**Background**

Laboratories feed HPLC pumps from glass solvent bottles. A loose tube through a drilled cap lets vapour out and dust in, and twists whenever the bottle is changed. We need a safety cap that holds one suction tube, lets in filtered air as solvent leaves, and otherwise keeps the bottle closed. Whatever filters the air ages and is renewed every six months; users forget when.

**Goals**

- Change the bottle without twisting the tube.
- Set the tube's height by hand; once fixed, it holds against a 10 N pull.
- Supply 400 ml/min with at most 60 mbar of underpressure in the bottle.
- Stop particles over 2 µm.
- Renew the air side by hand, without tools.
- Show on the cap when six months have passed. The user starts the count with a press of 15 to 40 N.

**Constraints**

- 5,000 a year. Made cost at most €15, with tooling spread over five years.
- Bottle: 38-430 neck, 37.2 to 37.5 mm over the thread, root 35.1, pitch 4.23, thread starting 3 below the rim, rim to shoulder 24. Mouth bore at least 23; the rim's land always takes in 28 to 30 mm across.
- Tube: 1/8 inch (3.2 mm) outside.
- Air inlet: female Luer lock to ISO 80369-7, for syringe filters, drying tubes and gas lines.
- At most 95 mm high without accessories. Nothing further than 40 mm from the bottle's axis, so that bottles can stand side by side.
- At most 60 g.
- Closed by hand with up to 2.5 N m. Fitting a filter pushes the inlet down with 30 N.
- Water, methanol, acetonitrile and isopropanol, as liquid and vapour, at 5 to 40 °C. Rinsed with water or isopropanol.
- The housing of the air path is rated UL 94 V-0.
- Bottles stay near air pressure and are not heated.

**Design reasoning**

**Four turns without twisting the tube**

The neck's pitch is 4.23 mm and the cap needs about four turns. A one-piece cap would wind the tube up four times at each change. So I split it: a core that stays still with the tube, and a screw ring that turns round it.

The split also settles the materials. Of the two, only the core is wetted from inside the bottle, so only the core has to be PTFE. The ring holds about 13.5 cm³: 12 g in PP, 29 g in PTFE. The whole cap comes to just under 50 g with a PP ring and would pass the 60 g limit with a PTFE one, which is dearer too. The ring is PP, 45 across and 29 high, with 11 flutes for the fingers.

The core's 34 mm flange lies under a 3 mm web in the ring. At 2.5 N m and an assumed friction of 0.12, the axial force is 2500 / (0.67 + 0.12 × (18.2 + 15.6)) = 530 N. The flange bears on about 280 mm², so it sees 1.9 MPa, while PTFE starts to flow at 10 to 12. Above the web a 28.2 bead snaps through the 27.6 opening and keeps the core captive, with 0.8 of axial play.

**Sealing on glass with a material that creeps**

PTFE pressed flat on the rim creeps and goes slack. A bare O-ring on the rim stays elastic, but solvent wets it, and acetonitrile swells FKM. I put the O-ring behind a PTFE lip. The lip is 0.5 thick, with a rib 0.5 high on a circle of 29 that meets the rim. The rim lifts the rib by 0.5, which squeezes the 2.5 cord by 20%.

The lip must bend for that. If it were rooted at the groove's floor, 26.5 across, only 1.25 mm would be free, and the strain would be 3 × 0.5 × 0.5 / (2 × 1.25²) = 24%. A slot behind the groove moves the root in to 22 across, which leaves 3.5 mm free and brings the strain to 3%. The root also lies inside the smallest bore of 23, so the rim never lands on solid PTFE. The groove is as wide as the cord, so the lip is unloaded off the bottle.

**Two ports on a 27 mm core**

Both ports are tapped 1/4-28 with stock tools, 15.6 apart. That leaves 2.6 mm of PTFE outside each thread, and 1.0 at the chamfered top edge. Below the thread each has a 50° cone seat.

For the tube, a loose ferrule would be one more small piece to drop. Instead the fitting is one hollow PFA screw whose tip, 0.43 thick, closes on the tube. Its cone is 20° a side against the seat's 25°, so the tip bears first. A quarter turn advances 0.23 mm and closes the tip by 0.1 a side, more than the tube's play of 0.025 a side. PFA resists the solvents as PTFE does, but it can be moulded.

The air side is a valve that unscrews whole, with its filter welded in. A membrane disc of 13 mm has 98 mm² open, so 400 ml/min passes at 7 cm/s. That disc, its sealing land and a welded lid fill a head 20.3 across. If the head sat low on the core, it would leave only 1.8 mm beside the fitting's hexagon and no room for fingers. I raise it on a stem, so that it starts to widen 19.3 above the core, well over the fitting's top at 7.6.

Air flows down, so a ball check would need a spring under the ball. A bought EPDM duckbill does it in one piece. It is ordered to open at 10 mbar and lies shut at rest.

How should the valve seal in its port? With a flat shoulder alone, 200 N mm gives 200 / (0.144 + 0.12 × 6.97) = 204 N. The 30 N of a filter being fitted come on top, and on 21 mm² the sum is 11 MPa, where PTFE starts to flow. So the foot ends in a cone that meets the seat 60° of turn before the shoulder lands, and is then wedged in by 0.15. The cone seals below the thread; the shoulder shares the load and acts as the stop.

**Somewhere to put six months**

A bought time strip, in which dyed oil creeps along a wick, needs no battery. It measures 19 × 41. Standing up from the lid it would reach about 120 mm, over the limit of 95. So it hangs beside the valve on a moulded PP clip that snaps round the foot of the Luer hub and can be swung into view. The user presses the blister with a finger behind the plate, so the valve takes no load. A plate hanging straight down would leave 6 mm to the stem; leaning it out by 20° gives 18 mm at the blister.

**Making 5,000 a year**

PTFE does not flow in a mould, so the core is turned from rod, and its ports are drilled, coned and tapped on a mill. The other five pieces that we make are injection moulded:

- The ring comes off an unscrewing core, so its flange pocket (35) stays inside the thread's crests (35.4).
- The fitting splits through two corners of its hexagon; slides form bore and cone, so no parting line crosses the seal.
- The valve's body and lid are V-0 PP. A sleeve that unscrews forms the body's foot, cone and shoulder in one. Two slides form its stem and head, with the letters of the warning.
- The clip is moulded in its angled form.

The O-ring, duckbill, membrane and time strip are bought.

**Order of assembly**

Stretch the O-ring into its groove and press the core up through the ring until the bead snaps. Push the duckbill into the valve body, heat-seal the filter in its recess and weld the lid on ultrasonically. Stick the strip on the clip without pressing the blister. Snap the clip on while the valve is still loose and held by its head: I estimate 28 to 55 N for this, which the foot would not bear sideways. Then screw in fitting and valve.

**Check against the brief**

- Tube not twisted: met for the loose turns, while the user holds the core, which stands 13.5 above the ring. Over the last 43°, as the seal is squeezed, the ring drags on the flange with up to 530 × 0.12 × 15.6 = 1,000 N mm; whether hand and rim then keep the core still is to be tested.
- Tube's height set by hand, then held against 10 N: to be tested. I estimate 120 N mm to grip the tube, which is a couple of 19 N on a hexagon only 6.35 across.
- 60 mbar at 400 ml/min: to be tested. Filter and duckbill decide it; the narrowest bore, 2.5, sees only 1.4 m/s.
- Particles over 2 µm: met by the membrane's 1 µm rating.
- Bottle otherwise closed: to be tested for leaks at the rim, both cones, the grip on the tube and the duckbill.
- Renewal by hand: met. 200 N mm on a 20 mm head is a couple of 10 N. Where the clip meets the tube, it slips on its neck.
- Six months shown, started with 15 to 40 N: the strip is ordered at 25 N; the supplier must confirm that, and how far the six months shift between 5 and 40 °C, as warm oil creeps faster. Both are to be tested.
- Neck: met. The thread bore of 37.8 clears the largest neck by 0.15 a side, and the closed ring ends 3.5 above the bottle's shoulder.
- Tube size: met as drawn. The narrowest bore is 3.25, which leaves only 0.05; whether every tube slides within its tolerance is to be tested.
- Luer inlet: met as drawn. Mouth 4.29, 6% taper, 8.8 deep, lugs 7.78 across; the moulded taper's tolerance and the standard's leak and lock tests are still to be checked on parts.
- Height: met, 85.5 mm. Reach: met, 36 mm at most, with the strip swung furthest out.
- Mass: met, about 50 g.
- 2.5 N m closing torque: the flange bears it at 1.9 MPa; the ring's thread and the squeeze on the O-ring are to be tested.
- 30 N on the inlet: to be tested. Under a stem of 7.2 the shoulder would have only 9 mm². The push would add 3.3 MPa to the 8 that I estimate there when tight, and the sum lies where PTFE starts to flow. So the stem is 8.2 across at its foot, which gives 21 mm². Of the 200 N mm, 90 come after the shoulder lands and load it with at most 90 / 0.98 = 92 N, so it sees (92 + 30) / 21 = 5.8 MPa.
- Solvents and temperature: materials chosen for them; soak to be tested. The FKM ring relies on the lip to keep liquid off it.
- V-0 housing: PTFE and a V-0 grade of PP are chosen for it; the grade's rating at the valve's thinnest walls is to be confirmed.
- Bottle near air pressure: missed when a gas line feeds the inlet, as nothing relieves the bottle.
- €15: not costed. Prices for parts and assembly, and for the moulds spread over 25,000 caps, must be added up before release. Turned PTFE for the core alone, moulded PP for the ring, valve and clip, and bought valve parts help to keep the cost down.

The trade-offs I accept, except the weak foot and the missing relief of overpressure:

- The hollow foot is weak sideways: 10 N at the inlet, 43 mm up, gives 430 N mm on 13 mm³, or 33 MPa, about the yield of PP. The bottle must never be lifted by the valve. Someone will do it all the same, and a full bottle could fall, so the valve's head says NO LIFT on two sides, in letters 2.1 high and 0.3 deep, and the instructions say to carry the bottle by its body. A foot and stem stout enough to lift by would leave no room for fingers at the fitting's hexagon where it now sits, so this stays open: either the ports are rearranged for a stouter foot and stem, or the buyer must be asked whether the warning is enough. That answer isn't in yet.
- The bead catches by only 0.3 a side.
- The cone seats take no flat-bottom 1/4-28 fittings.
- The duckbill gives no controlled relief of overpressure. A gas line on the inlet could burst the glass, so the core must get a relief valve, one more part to buy. Its opening pressure and bore are to be worked out for the most gas that the inlet lets in, and whether it then fits beside the two ports is to be checked.
- With a tube in place, the clip cannot swing all the way round.

The model that follows doesn't have the relief valve yet. I won't release it before the bottle is safe from bursting, the weak foot is settled, the cost is added up and a test shows that the shoulder bears the 30 N.

design.py (build123d, millimetres) builds the pieces and their assembly, and ends with product, the parts list, where each made piece names the folder of its shop programs. Its other words: bodies: what moves as one, the first standing still; joins: how the copies of a body hold; joints: a tree, each at 0 in the pose drawn; holds_by: the pair that keeps a setting, or hand, or load; flexible: thin and springy; stops: copies that meet at the end of a range; order: each copy with the way it comes from, and how far; show: about six seconds of the product at work; comes_out: pulls right out; flexes: a piece that bends as the hinge; yearly: how many are made in a year; spec: the ratings, loads, sizes and flows of such a product; turn: leaves its place by turning; tolerances: datums, sizes and fits that matter, by piece.

FILE: design.py
from math import cos, radians, sin, sqrt, tan

from build123d import *


SLOPE = tan(radians(0.5))  # draft of the ring's wall and flutes, the lid's top and the long bores
CORE_DRAFT, ROOT = 0.1, 0.4  # draft over the depth of a cored pocket, and the radius in its corners

# Screw ring
RING_D, RING_H, RING_EDGE, OPENING_D = 45, 29, 1.2, 27.6
FLUTES, FLUTE_D, FLUTE_DEPTH, FLUTE_ANGLE = 11, 12, 1.3, -77
CAP_D, CAP_PITCH, CAP_DEPTH = 37.8, 4.23, 22  # 38-430 cap thread, clear of the largest neck of 37.5
LEAD_IN, RING_TOP = 0.7, 3
POCKET_D = 35  # for the core's flange; inside the thread's crests of 35.4, so that the mould's core unscrews
NECK_LIP = 3  # of the bottle, from its rim to the start of its thread

# Core; z = 0 is its underside
CORE_D, CORE_TOP, PORT_X, CHAMFER_W, CHAMFER_H = 27.2, 42.5, 7.8, 1.6, 1
BEAD_D, BEAD_H, BEAD_PLAY = 28.2, 1.3, 0.8  # the bead snaps through the ring's opening, and its square underside keeps the core in
FLANGE_D, FLANGE_T = 34, 2.5  # passes the crests of the cap thread
GROOVE_D, CORD = 26.5, 2.5  # O-ring 26 x 2.5, 80 Shore, in a groove as wide as its cord: off the bottle it doesn't load the lip
LIP_T, LIP_ROOT_D, LIP_FILLET, SLOT_W = 0.5, 22, 0.4, 1.1  # the slot frees the lip to well inside the bottle's bore
RIB_W, RIB_H = 2, 0.5  # under the O-ring; the bottle's rim seals on it and lifts it by its height, 20% of the cord
PORT_D, PORT_PITCH, TAP_DRILL = 6.35, 0.907, 5.5  # 1/4-28 UNF
PORT_DEPTH = 10  # to the tap's tip; the thread is full to 8.6, a turn past the tightened fitting's
SEAT_DEPTH, SEAT_ANGLE, PASSAGE_D = 11.4, 25, 3.4
RIB_D = GROOVE_D + CORD
FLANGE_TOP = LIP_T + CORD + FLANGE_T
CORE_Z = RING_H - RING_TOP - FLANGE_TOP
CORE_H = CORE_TOP - CORE_Z
BEAD_Z = FLANGE_TOP + RING_TOP + BEAD_PLAY
SEAT_END = SEAT_DEPTH + (TAP_DRILL - PASSAGE_D) / 2 / tan(radians(SEAT_ANGLE))

# Fitting; z = 0 is the top of the core
HEX_AF, HEX_Z, HEX_H, HEX_CHAMFER, FITTING_ANGLE = 6.35, 2, 5.6, 0.3, -106
DIMPLE_D, DIMPLE_DEPTH, DIMPLE_Z = 3.1, 0.35, 3.9
SCALLOP_R, SCALLOP_DEPTH, SCALLOP_LEAN, SCALLOP_Z = 2.4, 0.14, 2, 3.6
NOTCH_W, NOTCH_DEPTH, FUNNEL_D, FUNNEL_H = 1.5, 0.3, 4.5, 1.1
RELIEF_D, RELIEF_W = 5.5, 0.8
TUBE_BORE = 3.25  # for 1/8 inch tube
THREAD_L, NOSE_D = 7.2, 5.2  # the nose passes the crests of the port's thread
TIP_D, TIP_ANGLE, BITE = 4.1, 20, 0.04  # a little more slender than the seat: the tip bears first, then a band behind it
FITTING_TOP = HEX_Z + HEX_H
TIP_Z = -SEAT_DEPTH - (TAP_DRILL - TIP_D) / 2 / tan(radians(SEAT_ANGLE)) - BITE / sin(radians(SEAT_ANGLE))

# Valve body; z = 0 is its shoulder, which stops on the top of the core once the foot's cone has sealed in the port's seat
VALVE_ANGLE = -35
STEM_D0, STEM_D1, STEM_H, STEM_BLEND = 8.2, 8.6, 19.3, 0.8  # its foot is the shoulder, 21 mm², and ends 0.1 inside the core's chamfer
HEAD_D, HEAD_Z, HEAD_TOP, HEAD_CHAMFER, MOUTH_D = 20.3, 23.2, 32.9, 1.1, 17.6
GRIP_D, GRIP_TOP, PAD_W, PAD_DRAFT, RAMP = 18.5, 28.6, 14.2, 7, 1.1
RECESS_TOP, RECESS_Y, RECESS_ANGLE = 24.5, 7.7, 20
WARNING_STROKE, WARNING_DEPTH, WARNING_Z = 0.42, 0.3, 26.3  # letters sunk in both pads
WARNING = [  # NO above LIFT, as outlines of (x, z) in strokes; the O is in two halves
    [(-5, 7), (-4, 7), (-4, 10), (-2, 7), (-1, 7), (-1, 12), (-2, 12), (-2, 9), (-4, 12), (-5, 12)],
    [(1, 7), (5, 7), (5, 12), (4, 12), (4, 8), (1, 8)],
    [(1, 8), (2, 8), (2, 11), (4, 11), (4, 12), (1, 12)],
    [(-7, 0), (-4, 0), (-4, 1), (-6, 1), (-6, 5), (-7, 5)],
    [(-3, 0), (-2, 0), (-2, 5), (-3, 5)],
    [(-1, 0), (0, 0), (0, 2), (2, 2), (2, 3), (0, 3), (0, 4), (2, 4), (2, 5), (-1, 5)],
    [(4, 0), (5, 0), (5, 4), (6, 4), (6, 5), (3, 5), (3, 4), (4, 4)],
]
FOOT_L = 7  # threaded right up to the shoulder, with no relief to weaken it
CONE_PRELOAD = 0.15  # how far the cone is wedged into the seat, along its axis, when the shoulder lands
LID_Z, ROOM_D, ROOM_Z = 30.7, 16.3, 23.6
WELD_D, WELD_H = 16.9, 0.9  # shear joint: the lid's rim melts down this band to the step; both are drawn whole
WALL_OD, WALL_ID, WALL_TOP, FLOOR_Z = 14.1, 11.2, 32, 22.2  # inner wall under the filter
FILTER_D, FILTER_T, FILTER_SEAT_D, FILTER_Z = 13, 0.2, 13.3, 31.5  # a recess in the wall's top centres the disc
BEAK_Z, CATCH, BORE_LEAD_IN = 20, 0.15, 0.25  # seat of the beak's flange, under a bead
BORE_D1, BORE_D0, FOOT_BORE, FOOT_TOP = 5, 4.4, 2.5, 1.5
CONE_Z = -SEAT_DEPTH - (TAP_DRILL - TIP_D) / 2 / tan(radians(SEAT_ANGLE)) - CONE_PRELOAD

# Valve lid; z = 0 is its underside
LID_H, LID_TOP_D, LID_RIM, HUB_D, HUB_H = 4.7, 13.6, 1.8, 6.4, 7.6
LUER_D, LUER_TAPER, LUG_D, LUG_W, LUG_T, LUG_HELIX = 4.29, 0.06, 7.78, 3, 1.2, 13  # female Luer lock, ISO 80369-7
LID_WALL, LID_PLAY = 1.2, 0.3
LID_ROOM_D, LID_ROOM_H = 14.6, 1.8  # stands clear of wall and filter, so that the weld's stroke can't pinch the disc
NECK_D, NECK_H = 5.6, 1.25  # groove for the clip's jaws, which keeps them from riding up the hub
LUER_TOP = LID_H + HUB_H

# Beak valve, a bought duckbill of one piece of rubber, of which one lip is drawn apart, as its moving part; z = 0 is under its flange
BEAK_FLANGE_D, BEAK_FLANGE_T, COLLAR_D, COLLAR_H = 6.4, 0.8, 5.4, 1.5  # the collar is squeezed in the stem
BEAK_D, BEAK_WALL, BEAK_L, LIP_ROOT = 4.4, 0.5, 6.5, 2
LAND = 0.6  # moulded shut and slit with a blade, so that at rest the lips lie on each other over this length

# Indicator clip; z = 0 is the top of the lid
CLIP_W, CLIP_T, CLIP_BACK, CLIP_REACH, CLIP_L, CLIP_LEAN = 19.2, 1.1, 4.2, 11.5, 42.6, 20
CLIP_BEND, CLIP_CORNER = 0.6, 2.5
JAW_GAP, JAW_FLARE, JAW_LEAD_IN = 5, 12, 0.8  # the jaws spring 0.3 a side to pass the lid's neck
JAW_D, JAW_TOL = 5.45, 0.05  # grips the neck at both ends of their tolerance, and so stays where it is swung
CLIP_Z = LID_Z + LID_H

# Time strip; y = 0 is its upper edge
STRIP_W, STRIP_L, STRIP_T, STRIP_DOWN = 19, 41, 0.5, 1.3
WINDOW_W, WINDOW_L, WINDOW_Y = 6.5, 18, -12.5
MONTH_MARKS, MARK, START_Y = [(-1, -8.4), (1, -13.7)], 1.3, -20.2
BLISTER_D, BLISTER_H, BLISTER_Y, BUTTON_D = 12, 1.6, -32.6, 9.6
BUTTON_TRAVEL, BUTTON_FLOOR = 0.8, 0.1
BURST_FORCE = 25

ON_FLOOR = (Align.CENTER, Align.CENTER, Align.MIN)


def turn(*points, mode=Mode.ADD):
    """Revolves an outline of (radius, z) about the z axis."""
    with BuildSketch(Plane.XZ, mode=Mode.PRIVATE) as outline:
        Polygon(*points, align=None)
    return revolve(outline.sketch, Axis.Z, mode=mode)


def circle_at(part, r, z):
    """The round edge of that radius and height."""
    return part.edges().filter_by(GeomType.CIRCLE).sort_by(lambda e: abs(e.radius - r) + abs(e.arc_center.Z - z))[0]


def ball_radius(d, h):
    """Of a spherical cap d across and h high."""
    return (d * d / 4 + h * h) / (2 * h)


def make_screw_ring():
    r, thread, opening, shoulder = RING_D / 2, CAP_D / 2, OPENING_D / 2, RING_H - RING_TOP
    with BuildPart() as ring:
        Cone(r, r - RING_H * SLOPE, RING_H, align=ON_FLOOR)
        fillet(ring.edges().sort_by(Axis.Z)[-1], RING_EDGE)
        with PolarLocations(r - FLUTE_DEPTH + FLUTE_D / 2, FLUTES):
            Cone(FLUTE_D / 2, FLUTE_D / 2 + RING_H * SLOPE, RING_H, align=ON_FLOOR, mode=Mode.SUBTRACT)
        turn((0, 0), (thread + LEAD_IN, 0), (thread, LEAD_IN), (thread, CAP_DEPTH),
             (POCKET_D / 2 + CORE_DRAFT, CAP_DEPTH), (POCKET_D / 2, shoulder),  # pocket for the core's flange
             (opening + LEAD_IN / 2, shoulder), (opening, shoulder + LEAD_IN),  # lead-in for the core's bead
             (opening, RING_H), (0, RING_H), mode=Mode.SUBTRACT)
        fillet(circle_at(ring, POCKET_D / 2, shoulder), ROOT)
    return ring.part


def make_core():
    r, flange, groove, rib, root = CORE_D / 2, FLANGE_D / 2, GROOVE_D / 2, RIB_D / 2, LIP_ROOT_D / 2
    port = turn((0, 0), (PORT_D / 2, 0), (PORT_D / 2, -PORT_DEPTH), (TAP_DRILL / 2, -PORT_DEPTH),
                (TAP_DRILL / 2, -SEAT_DEPTH), (PASSAGE_D / 2, -SEAT_END), (PASSAGE_D / 2, -CORE_H), (0, -CORE_H))
    with BuildPart() as core:
        with BuildSketch(Plane.XZ) as outline:
            with BuildLine():
                Polyline((r, BEAD_Z + BEAD_H), (r, CORE_H - CHAMFER_H), (r - CHAMFER_W, CORE_H), (0, CORE_H), (0, 0), (rib - RIB_W / 2, 0))
                ThreePointArc((rib - RIB_W / 2, 0), (rib, -RIB_H), (rib + RIB_W / 2, 0))
                Polyline((rib + RIB_W / 2, 0), (flange, 0), (flange, LIP_T), (root, LIP_T), (root, LIP_T + SLOT_W), (groove, LIP_T + SLOT_W),
                         (groove, LIP_T + CORD), (flange, LIP_T + CORD), (flange, FLANGE_TOP), (r, FLANGE_TOP),
                         (r, BEAD_Z), (BEAD_D / 2, BEAD_Z))
                TangentArc((BEAD_D / 2, BEAD_Z), (r, BEAD_Z + BEAD_H), tangent=(0, 1))
            make_face()
            fillet(outline.vertices().sort_by_distance((root, LIP_T))[0], LIP_FILLET)
        revolve(axis=Axis.Z)
        with Locations((-PORT_X, 0, CORE_H), (PORT_X, 0, CORE_H)):
            add(port, mode=Mode.SUBTRACT)
    return core.part


def make_seal_ring():
    with BuildPart() as seal:
        Torus(RIB_D / 2, CORD / 2)
    return seal.part


def make_fitting():
    flat, ball = HEX_AF / 2, ball_radius(DIMPLE_D, DIMPLE_DEPTH)
    corner, thread, run_out = flat / cos(radians(30)), PORT_D / 2, PORT_PITCH / 2
    nose = NOSE_D / 2 - CORE_DRAFT / 2
    with BuildPart() as scallop:
        Sphere(SCALLOP_R, arc_size2=0, align=(Align.CENTER, Align.CENTER, Align.MAX))
        Cylinder(SCALLOP_R, HEX_H, align=ON_FLOOR)
    with BuildPart() as fitting:
        with BuildSketch(Plane.XY.offset(HEX_Z)):
            RegularPolygon(corner, 6, rotation=30)
        extrude(amount=HEX_H)
        turn((0, HEX_Z), (corner + 0.02, HEX_Z), (corner - 0.2, FITTING_TOP - HEX_CHAMFER),  # eases the corners
             (flat - 0.1, FITTING_TOP), (0, FITTING_TOP), mode=Mode.INTERSECT)
        with PolarLocations(flat + ball - DIMPLE_DEPTH, 3), Locations((0, 0, DIMPLE_Z)):
            Sphere(ball, mode=Mode.SUBTRACT)
        with PolarLocations(flat + SCALLOP_R - SCALLOP_DEPTH, 3, 60), Locations(Pos(Z=SCALLOP_Z) * Rot(Y=-SCALLOP_LEAN)):
            add(scallop.part, mode=Mode.SUBTRACT)
        with BuildSketch(Plane.XY.offset(FITTING_TOP)), PolarLocations(flat, 4, 60):
            Rectangle(flat, NOTCH_W)
        extrude(amount=-NOTCH_DEPTH, mode=Mode.SUBTRACT)
        turn((0, TIP_Z), (TIP_D / 2, TIP_Z), (nose, TIP_Z + (nose - TIP_D / 2) / tan(radians(TIP_ANGLE))),  # cone tip
             (NOSE_D / 2, -THREAD_L), (thread, run_out - THREAD_L), (thread, HEX_Z - RELIEF_W),
             (RELIEF_D / 2, HEX_Z - RELIEF_W + run_out), (RELIEF_D / 2, HEX_Z), (0, HEX_Z))
        turn((0, TIP_Z), (TUBE_BORE / 2, TIP_Z), (TUBE_BORE / 2 + (FITTING_TOP - TIP_Z) * SLOPE, FITTING_TOP - FUNNEL_H),
             (FUNNEL_D / 2, FITTING_TOP), (0, FITTING_TOP), mode=Mode.SUBTRACT)
    return fitting.part


def make_valve_body():
    head, grip, seat, catch = HEAD_D / 2, GRIP_D / 2, BEAK_FLANGE_D / 2, BEAK_Z + BEAK_FLANGE_T
    thread, run_out, weld_top = PORT_D / 2, PORT_PITCH / 2, LID_Z + WELD_H
    nose = NOSE_D / 2 - CORE_DRAFT / 2
    with BuildPart() as warning:  # the letters for one pad
        with BuildSketch(Plane.XZ):
            for letter in WARNING:
                Polygon(*((x * WARNING_STROKE, WARNING_Z + z * WARNING_STROKE) for x, z in letter), align=None)
        extrude(amount=HEAD_D)
        Cylinder(head - WARNING_DEPTH, HEAD_TOP, align=ON_FLOOR, mode=Mode.SUBTRACT)
    with BuildPart() as body:
        turn((0, CONE_Z), (TIP_D / 2, CONE_Z), (nose, CONE_Z + (nose - TIP_D / 2) / tan(radians(SEAT_ANGLE))),  # sealing cone
             (NOSE_D / 2, -FOOT_L), (thread, run_out - FOOT_L), (thread, 0),
             (STEM_D0 / 2, 0), (STEM_D1 / 2, STEM_H), (head, HEAD_Z),
             (head, HEAD_TOP - HEAD_CHAMFER), (head - HEAD_CHAMFER, HEAD_TOP), (0, HEAD_TOP))
        fillet(body.edges().filter_by(GeomType.CIRCLE).filter_by_position(Axis.Z, STEM_H, HEAD_Z), STEM_BLEND)
        with BuildPart(mode=Mode.SUBTRACT):  # two grip pockets, between two pads
            turn((grip, STEM_H), (head + 1, STEM_H), (head + 1, GRIP_TOP + 2 * RAMP), (grip, GRIP_TOP))
            with BuildSketch():
                Trapezoid(PAD_W, HEAD_D, 90 - PAD_DRAFT, align=(Align.CENTER, Align.MIN))
                mirror(about=Plane.XZ)
            extrude(amount=HEAD_TOP, mode=Mode.SUBTRACT)
        with BuildPart(mode=Mode.SUBTRACT):  # a recess with sloping sides in each pad
            turn((grip, STEM_H), (head + 1, STEM_H), (head + 1, RECESS_TOP + 3 * RAMP), (grip, RECESS_TOP))
            with BuildSketch():
                Polygon((0, RECESS_Y), *((x, RECESS_Y + head * tan(radians(RECESS_ANGLE))) for x in (head, -head)), align=None)
                mirror(about=Plane.XZ)
            extrude(amount=HEAD_TOP, mode=Mode.INTERSECT)
        with PolarLocations(0, 2):
            add(warning.part, mode=Mode.SUBTRACT)
        turn((0, CONE_Z), (FOOT_BORE / 2 + (FOOT_TOP - CONE_Z) * SLOPE, CONE_Z), (FOOT_BORE / 2, FOOT_TOP), (BORE_D0 / 2, FOOT_TOP + 1),
             (BORE_D1 / 2, BEAK_Z - BORE_LEAD_IN), (BORE_D1 / 2 + BORE_LEAD_IN, BEAK_Z),
             (seat - CORE_DRAFT / 2, BEAK_Z), (seat, catch), (seat - CATCH, catch + 2 * CATCH),  # seat and bead for the beak
             (WALL_ID / 2 - CORE_DRAFT, FLOOR_Z), (WALL_ID / 2, FILTER_Z), (FILTER_SEAT_D / 2, FILTER_Z),  # inner wall and filter seat
             (FILTER_SEAT_D / 2, WALL_TOP), (WALL_OD / 2, WALL_TOP), (WALL_OD / 2 + CORE_DRAFT, ROOM_Z),
             (ROOM_D / 2 - CORE_DRAFT, ROOM_Z), (ROOM_D / 2, LID_Z),
             (WELD_D / 2, LID_Z), (WELD_D / 2 + 2 * WELD_H * SLOPE, weld_top),  # step and weld band
             (MOUTH_D / 2 - 2 * WELD_H * SLOPE, weld_top + (MOUTH_D - WELD_D) / 2),  # lead-in, which centres the lid
             (MOUTH_D / 2, HEAD_TOP), (0, HEAD_TOP), mode=Mode.SUBTRACT)
        fillet([circle_at(body, d / 2, z) for d, z in ((WALL_ID, FLOOR_Z), (WALL_OD, ROOM_Z), (ROOM_D, ROOM_Z))], ROOT)
    return body.part


def make_valve_lid():
    rim, hub, neck, room = (MOUTH_D - LID_PLAY) / 2, HUB_D / 2, NECK_D / 2, LID_ROOM_D / 2
    ceiling, crown = LID_H - LID_WALL, (LID_TOP_D - LID_WALL) / 2
    with BuildPart() as lug:  # one of the two starts of the lock thread, from inside the hub to its crest
        for x, w, t in ((hub - 1, LUG_W + 1.6, LUG_T + 0.7), (LUG_D / 2, LUG_W, LUG_T / 4)):
            with BuildSketch(Plane.YZ.offset(x).rotated((LUG_HELIX, 0, 0))):
                Rectangle(w, t)
        loft()
    with BuildPart() as lid:
        with Locations((0, 0, LUER_TOP - LUG_T * 2 / 3)), PolarLocations(0, 2):
            add(lug.part)
        Cylinder(LUG_D / 2, LUER_TOP, align=ON_FLOOR, mode=Mode.INTERSECT)
        turn((0, 0), (rim, 0), (rim, LID_RIM), (LID_TOP_D / 2, LID_H - LID_TOP_D / 2 * SLOPE),
             (neck, LID_H), (neck, LID_H + NECK_H), (hub, LID_H + NECK_H), (hub, LUER_TOP), (0, LUER_TOP))
        turn((0, 0), (room + CORE_DRAFT, 0), (room, LID_ROOM_H), (crown, ceiling),
             ((LUER_D - LUER_TAPER * (LUER_TOP - ceiling)) / 2, ceiling), (LUER_D / 2, LUER_TOP), (0, LUER_TOP), mode=Mode.SUBTRACT)
        fillet(circle_at(lid, crown, ceiling), ROOT)
    return lid.part


def make_filter_disc():
    with BuildPart() as disc:
        Cylinder(FILTER_D / 2, FILTER_T, align=ON_FLOOR)
    return disc.part


def wedge(r, *tip):
    """Half a round stub, which a flat draws in to the points (y, z) of its tip."""
    with BuildPart() as stub:
        with BuildSketch(Plane.YZ):
            Polygon(*tip, (r + 0.05, -LIP_ROOT), (0, -LIP_ROOT), align=None)
        extrude(amount=BEAK_D, both=True)
        Cylinder(r, 2 * BEAK_L, mode=Mode.INTERSECT)
    return stub.part


def make_beak_lip():
    with BuildPart() as lip:
        add(wedge(BEAK_D / 2, (0, -BEAK_L), (BEAK_WALL, -BEAK_L), (BEAK_WALL, LAND - BEAK_L)))
        add(wedge(BEAK_D / 2 - BEAK_WALL, (0, LAND - BEAK_L)), mode=Mode.SUBTRACT)
    return lip.part


def make_beak_valve():
    bore, collar = BEAK_D / 2 - BEAK_WALL, COLLAR_D / 2
    with BuildPart() as beak:
        turn((bore, BEAK_FLANGE_T), (BEAK_FLANGE_D / 2, BEAK_FLANGE_T), (BEAK_FLANGE_D / 2, 0), (collar, 0),
             (collar, collar - BEAK_D / 2 - COLLAR_H), (BEAK_D / 2, -COLLAR_H), (BEAK_D / 2, -LIP_ROOT), (bore, -LIP_ROOT))
        add(make_beak_lip(), rotation=(0, 0, 180))
    return beak.part


# The front of the clip's leg: x across, y up the slope, z outward
LEG = Plane((CLIP_REACH, 0, CLIP_T), x_dir=(0, 1, 0), z_dir=(cos(radians(CLIP_LEAN)), 0, sin(radians(CLIP_LEAN))))


def make_indicator_clip():
    knee, foot, heel = (LEG.from_local_coords(p) for p in ((0, 0, 0), (0, -CLIP_L, 0), (0, -CLIP_L, -CLIP_T)))
    inside = CLIP_REACH - CLIP_T * tan(radians(45 - CLIP_LEAN / 2))
    seat, gap = (NECK_D - JAW_D) / 2, JAW_GAP / 2
    throat = seat - sqrt(JAW_D ** 2 - JAW_GAP ** 2) / 2
    flare = gap + (CLIP_BACK + throat) * tan(radians(JAW_FLARE))
    with BuildPart() as clip:
        with BuildSketch(Plane.XZ) as side:
            Polygon((-CLIP_BACK, 0), (inside, 0), *((p.X, p.Z) for p in (heel, foot, knee)), (-CLIP_BACK, CLIP_T), align=None)
            fillet(side.vertices().sort_by_distance((inside, 0))[0], CLIP_BEND)
            fillet(side.vertices().sort_by_distance((knee.X, knee.Z))[0], CLIP_BEND + CLIP_T)
        extrude(amount=CLIP_W / 2, both=True)
        ends = clip.edges().filter_by(lambda e: abs(e.length - CLIP_T) < 0.01)
        fillet(ends, CLIP_CORNER)
        with BuildSketch():
            with Locations((seat, 0)):
                Circle(JAW_D / 2)
            Polygon((throat, -gap), (throat, gap), (-CLIP_BACK, flare), (-CLIP_BACK, -flare), align=None)
        extrude(amount=CLIP_T, mode=Mode.SUBTRACT)
        mouth = clip.edges().filter_by(Axis.Z).group_by(Axis.X)[0].filter_by_position(Axis.Y, -JAW_GAP, JAW_GAP)
        fillet(mouth, JAW_LEAD_IN)
    return clip.part


def blister():
    ball = ball_radius(BLISTER_D, BLISTER_H)
    with BuildPart() as dome:
        with Locations((0, BLISTER_Y, STRIP_T + BLISTER_H - ball)):
            Sphere(ball)
        split(bisect_by=Plane.XY.offset(STRIP_T))
    return dome.part


def make_time_strip():
    with BuildPart() as strip:
        with BuildSketch():
            RectangleRounded(STRIP_W, STRIP_L, CLIP_CORNER, align=(Align.CENTER, Align.MAX))
        extrude(amount=STRIP_T)
        with BuildSketch():  # the window with its month marks and start line, without its clear film and wick
            with Locations((0, WINDOW_Y)):
                Rectangle(WINDOW_W, WINDOW_L)
            for side, y in MONTH_MARKS:
                with Locations((side * WINDOW_W / 2, y)):
                    RegularPolygon(MARK, 3, rotation=90 + 90 * side, mode=Mode.SUBTRACT)
                with Locations((side * WINDOW_W / 2, START_Y)):
                    Rectangle(2, 0.35, mode=Mode.SUBTRACT)
        extrude(amount=STRIP_T, mode=Mode.SUBTRACT)
        add(blister())
        with Locations((0, BLISTER_Y, BUTTON_FLOOR)):
            Cylinder(BUTTON_D / 2, STRIP_T + BLISTER_H, align=ON_FLOOR, mode=Mode.SUBTRACT)
    return strip.part


def make_start_button():
    with BuildPart() as button:
        add(blister())
        with Locations((0, BLISTER_Y, BUTTON_FLOOR + BUTTON_TRAVEL)):
            Cylinder(BUTTON_D / 2 - 0.05, BLISTER_H, align=ON_FLOOR, mode=Mode.INTERSECT)
    return button.part


FITTING = Location((-PORT_X, 0, CORE_TOP), FITTING_ANGLE)
VALVE = Location((PORT_X, 0, CORE_TOP), VALVE_ANGLE)
BEAK = VALVE * Pos(0, 0, BEAK_Z)
CLIP = VALVE * Pos(0, 0, CLIP_Z)
STRIP = CLIP * LEG.location * Pos(0, -STRIP_DOWN, 0)

if __name__ == "__main__":
    assembly = Compound(children=[
        Rot(0, 0, FLUTE_ANGLE) * make_screw_ring(),  # Screw ring-1
        Pos(0, 0, CORE_Z) * make_core(),  # Core-1
        Pos(0, 0, CORE_Z + LIP_T + CORD / 2) * make_seal_ring(),  # Seal ring-1
        FITTING * make_fitting(),  # Fitting-1
        VALVE * make_valve_body(),  # Valve body-1
        BEAK * make_beak_valve(),  # Beak valve-1
        BEAK * make_beak_lip(),  # Beak lip-1
        VALVE * Pos(0, 0, FILTER_Z) * make_filter_disc(),  # Filter disc-1
        VALVE * Pos(0, 0, LID_Z) * make_valve_lid(),  # Valve lid-1
        CLIP * make_indicator_clip(),  # Indicator clip-1
        STRIP * make_time_strip(),  # Time strip-1
        STRIP * make_start_button(),  # Start button-1
    ])


def point(place, x=0, y=0, z=0):
    return list((place * Pos(x, y, z)).position)


def way(place, x=0, y=0, z=0):
    return list((place * Pos(x, y, z)).position - place.position)


def unf(male, x, z0, z1):
    return {"male": male, "d": PORT_D, "pitch": PORT_PITCH, "from": [x, 0, z0], "to": [x, 0, z1]}


RING_THREADS = [{"male": False, "d": CAP_D, "pitch": CAP_PITCH, "from": [0, 0, LEAD_IN], "to": [0, 0, CAP_DEPTH]}]
FITTING_THREADS = [unf(True, 0, -THREAD_L, HEX_Z - RELIEF_W)]
VALVE_THREADS = [unf(True, 0, -FOOT_L, 0)]
UP, DOWN = [0, 0, 1], [0, 0, -1]
TURNS, GRIP_TURN, CLAMP_TURN, BED_TURN, LIP_SWING = 8 * 360, -90, -180, -20, 6
CAP_TURN = -round(360 * (CORE_Z - LEAD_IN - NECK_LIP) / CAP_PITCH)
CONE_TURN = round(360 * CONE_PRELOAD / PORT_PITCH)
DUCKBILL = "duckbill check valve 6.4 x 7.3, EPDM, slit, shut at rest, opens at 10 mbar"
TIMER = f"self-adhesive time strip 19 x 41, 6 months, blister push button, bursts at {BURST_FORCE} N"

product = {
    "name": "HPLC solvent bottle safety cap 38-430",
    "yearly": 5000,
    "pieces": {
        "Screw ring": {"folder": "screw_ring", "material": "PP", "finish": "#3c6a9a plastic", "threads": RING_THREADS},
        "Core": {"folder": "core", "material": "PTFE", "finish": "white plastic",
                 "threads": [unf(False, x, CORE_H, CORE_H - PORT_DEPTH) for x in (-PORT_X, PORT_X)]},
        "Seal ring": {"bought": "ORING 26x2.5", "material": "rubber FKM", "finish": "black rubber"},
        "Fitting": {"folder": "fitting", "material": "PFA", "finish": "#2f5c8a plastic", "threads": FITTING_THREADS},
        "Valve body": {"folder": "valve_body", "material": "PP V0", "finish": "#d8454d plastic", "threads": VALVE_THREADS},
        "Beak valve": {"bought": DUCKBILL, "material": "rubber EPDM", "finish": "#e8e4d8 rubber", "grams": 0.065},
        "Beak lip": {"bought": DUCKBILL, "material": "rubber EPDM", "finish": "#e8e4d8 rubber", "grams": 0.015},
        "Filter disc": {"bought": "PTFE filter membrane 1 um on PP backing, 13 mm", "material": "PTFE", "finish": "white plastic", "grams": 0.02},
        "Valve lid": {"folder": "valve_lid", "material": "PP V0", "finish": "#d8454d plastic"},
        "Indicator clip": {"folder": "indicator_clip", "material": "PP", "finish": "translucent white plastic", "flexible": True},
        "Time strip": {"bought": TIMER, "material": "PET", "finish": "#3585ee plastic", "grams": 0.5},
        "Start button": {"bought": TIMER, "material": "PET", "finish": "#3585ee plastic", "grams": 0.1},
    },
    "bodies": {
        "core": ["Core-1", "Seal ring-1"],
        "ring": ["Screw ring-1"],
        "fitting": ["Fitting-1"],
        "valve": ["Valve body-1", "Beak valve-1", "Filter disc-1", "Valve lid-1"],
        "lip": ["Beak lip-1"],
        "indicator": ["Indicator clip-1", "Time strip-1"],
        "button": ["Start button-1"],
    },
    "joins": [
        ["Screw ring-1", "Core-1", "snap"],  # captive, and free to turn
        ["Beak valve-1", "Valve body-1", "snap"],
        ["Filter disc-1", "Valve body-1", "weld"],  # its PP backing is heat-sealed in its seat, all round
        ["Valve lid-1", "Valve body-1", "weld"],  # ultrasonic; the whole valve is renewed, with its filter
        ["Indicator clip-1", "Valve lid-1", "snap"],
        ["Time strip-1", "Indicator clip-1", "glue"],  # the strip's own pressure-sensitive adhesive, of the grade sold for PP
    ],
    "joints": [
        {"name": "ring", "type": "hinge", "on": "core", "moves": "ring", "at": [0, 0, RING_H], "axis": UP},
        {"name": "fitting", "type": "screw", "on": "core", "moves": "fitting", "at": point(FITTING), "axis": UP, "pitch": PORT_PITCH,
         "range": [CLAMP_TURN, TURNS], "comes_out": True, "holds_by": ["Fitting-1", "Core-1"]},
        # At 0 the cone is wedged in its seat and the shoulder lands; tightening beds it 0.05 into the PTFE
        {"name": "valve", "type": "screw", "on": "core", "moves": "valve", "at": point(VALVE), "axis": UP, "pitch": PORT_PITCH,
         "range": [BED_TURN, TURNS], "comes_out": True, "holds_by": ["Valve body-1", "Core-1"]},
        # The clip turns all round only while no tube stands in the fitting
        {"name": "clip", "type": "turn-slide", "on": "valve", "moves": "indicator", "at": point(CLIP), "axis": way(CLIP, x=1), "about": UP,
         "range": {"slide": [0, 8], "turn": [-180, 180]}, "comes_out": True, "holds_by": ["Indicator clip-1", "Valve lid-1"]},
        # The blister's own foil holds its crown
        {"name": "button", "type": "slide", "on": "indicator", "moves": "button", "at": point(STRIP, 0, BLISTER_Y, STRIP_T), "axis": way(STRIP, z=-1),
         "range": [0, BUTTON_TRAVEL], "holds_by": ["Start button-1", "Time strip-1"]},
        {"name": "lip", "type": "hinge", "on": "valve", "moves": "lip", "at": point(BEAK, 0, BEAK_D / 2, -LIP_ROOT), "axis": way(BEAK, x=1),
         "range": [0, LIP_SWING], "flexes": "Beak lip-1"},
    ],
    "tolerances": {"Indicator clip": {"features": [{"at": [NECK_D / 2, 0, CLIP_T / 2], "size": [-JAW_TOL, JAW_TOL]}]},
                   "Valve lid": {"features": [{"at": [NECK_D / 2, 0, LID_H + NECK_H / 2], "size": [-JAW_TOL, JAW_TOL]}]}},
    "stops": [{"joint": "fitting", "at": CLAMP_TURN, "between": ["Fitting-1", "Core-1"]}, {"joint": "valve", "at": BED_TURN, "between": ["Valve body-1", "Core-1"]}],
    "order": [
        {"put": ["Core-1"]},
        {"put": ["Seal ring-1"], "from": DOWN, "travel": 5},
        {"put": ["Screw ring-1"], "from": UP, "travel": 45},
        {"put": ["Fitting-1"], "from": UP, "travel": 14},
        {"group": "indicator", "steps": [
            {"put": ["Indicator clip-1"]},
            {"put": ["Time strip-1", "Start button-1"], "from": way(STRIP, z=1), "travel": 10}]},
        # The clip goes on the loose valve, held by its head, so that the push doesn't bend the hollow foot
        {"group": "air valve", "steps": [
            {"put": ["Valve body-1"]},
            {"put": ["Beak valve-1", "Beak lip-1"], "from": UP, "travel": 22},
            {"put": ["Filter disc-1"], "from": UP, "travel": 5},
            {"put": ["Valve lid-1"], "from": UP, "travel": 5},
            {"put": ["@indicator"], "from": way(CLIP, x=1), "travel": 16}]},
        {"put": ["@air valve"], "from": UP, "travel": 14},
    ],
    "show": [{"move": {"button": BUTTON_TRAVEL}, "seconds": 0.5}, {"move": {"ring": -720}, "seconds": 1.5},
             {"move": {"fitting": 720}, "seconds": 1}, {"move": {"fitting": 0}, "seconds": 1},
             {"move": {"clip.turn": -90, "lip": LIP_SWING}, "seconds": 1},
             {"move": {"clip.turn": 0, "lip": 0}, "seconds": 1}],
    "spec": {
        "size": [None, RING_D, CORE_TOP + LID_Z + LUER_TOP], "grams": 50,
        "mates": [["Screw ring-1", "38-430 cap"], ["Valve lid-1", "luer female lock"]],
        "wetted": ["Core-1", "Fitting-1", "Valve body-1", "Beak valve-1", "Beak lip-1"], "meets": ["water", "methanol", "acetonitrile", "isopropanol"], "range_c": [5, 40],
        "loads": [{"on": "Fitting-1", "newtons": 10, "way": UP, "at": point(FITTING, z=FITTING_TOP)},
                  {"on": "Valve lid-1", "newtons": 30, "way": DOWN, "at": point(VALVE, z=LID_Z + LUER_TOP)}],
        "flows": [{"of": "air", "bar": 0.03, "in": point(VALVE, z=LID_Z + LUER_TOP - 1), "out": [PORT_X, 0, CORE_Z + 1],
                   "open": {"lip": LIP_SWING}, "shut": {"lip": 0}},
                  {"of": "solvent", "bar": 0, "in": [-PORT_X, 0, CORE_Z + 1], "out": point(FITTING, z=FITTING_TOP - 1), "bore": 3.2}],
        "acts": [
            {"act": "push the clip on the loose valve", "joint": "clip.slide", "from": 8, "to": 0, "grip": "Indicator clip-1", "at": point(CLIP, 6, -CLIP_W / 2, CLIP_T / 2),
             "hold": "Valve body-1", "by": [["Indicator clip-1", "Valve lid-1"]], "curve": [[8, 0], [3.1, 0], [1.6, 46], [1, 28], [0.2, 0], [0, 0]], "source": "worked"},
            {"act": "start the timer", "joint": "button", "from": 0, "to": BUTTON_TRAVEL, "grip": "Start button-1",
             "at": point(STRIP, 0, BLISTER_Y, STRIP_T + BLISTER_H), "hold": "Indicator clip-1", "by": ["Time strip-1", ["Start button-1", "Time strip-1"]],
             "curve": [[0, 0], [0.5, BURST_FORCE], [0.6, 8], [BUTTON_TRAVEL, 20]], "source": "usual value"},
            {"act": "screw the air valve in", "joint": "valve", "from": TURNS, "to": BED_TURN, "grip": "Valve body-1", "at": point(VALVE, 0, -HEAD_D / 2, GRIP_TOP),
             "hold": "Core-1", "by": [["Valve body-1", "Core-1"]], "curve": [[TURNS, 2], [CONE_TURN, 10], [0, 110], [BED_TURN, 200]], "source": "worked"},
            {"act": "thread the tube through the loose fitting", "mate": "1/8 inch tube", "grip": "Fitting-1", "hold": "Core-1", "from": 0, "to": 200,
             "at": point(FITTING, z=FITTING_TOP), "by": ["rubbing of the curved tube"], "curve": [[0, 0], [20, 1], [200, 1]], "source": "estimate"},
            {"act": "screw cap", "mate": "38-430 neck", "from": 0, "to": CAP_TURN, "grip": "Screw ring-1", "at": [0, -RING_D / 2, RING_H / 2], "hold": "Core-1",
             "by": ["Seal ring-1", ["Screw ring-1", "Core-1"]], "curve": [[0, 20], [CAP_TURN + round(360 * RIB_H / CAP_PITCH), 40], [CAP_TURN, 2000]], "source": "closure torque guide, 38 mm"},
            {"act": "fitting nut", "joint": "fitting", "from": TURNS, "to": GRIP_TURN, "grip": "Fitting-1", "at": point(FITTING, HEX_AF / 2, 0, HEX_Z + HEX_H - 1.5),
             "hold": "Core-1", "by": [["Fitting-1", "Core-1"]], "curve": [[TURNS, 2], [0, 10], [GRIP_TURN / 2, 50], [GRIP_TURN, 120]], "source": "worked"},
            {"act": "swing the indicator into view", "joint": "clip.turn", "from": 0, "to": -90, "grip": "Indicator clip-1", "at": point(CLIP, 6, -CLIP_W / 2, CLIP_T / 2),
             "hold": "Valve body-1", "by": [["Indicator clip-1", "Valve lid-1"]], "curve": [[0, 0], [-3, 2.5], [-90, 2]], "source": "worked"},
            {"act": "luer lock", "mate": "luer male lock", "from": 0, "to": -180, "grip": "Valve lid-1", "at": point(VALVE, z=LID_Z + LUER_TOP), "hold": "Valve body-1",
             "by": ["taper of the syringe filter"], "curve": [[0, 2], [-150, 10], [-180, 100]], "source": "usual value"},
            {"act": "spin the loose ring to change bottles", "joint": "ring", "from": 0, "to": 360, "grip": "Screw ring-1", "at": [0, -RING_D / 2, RING_H / 2],
             "hold": "Core-1", "by": [["Screw ring-1", "Core-1"]], "curve": [[0, 1], [360, 1]], "source": "worked"},
        ],
    },
}
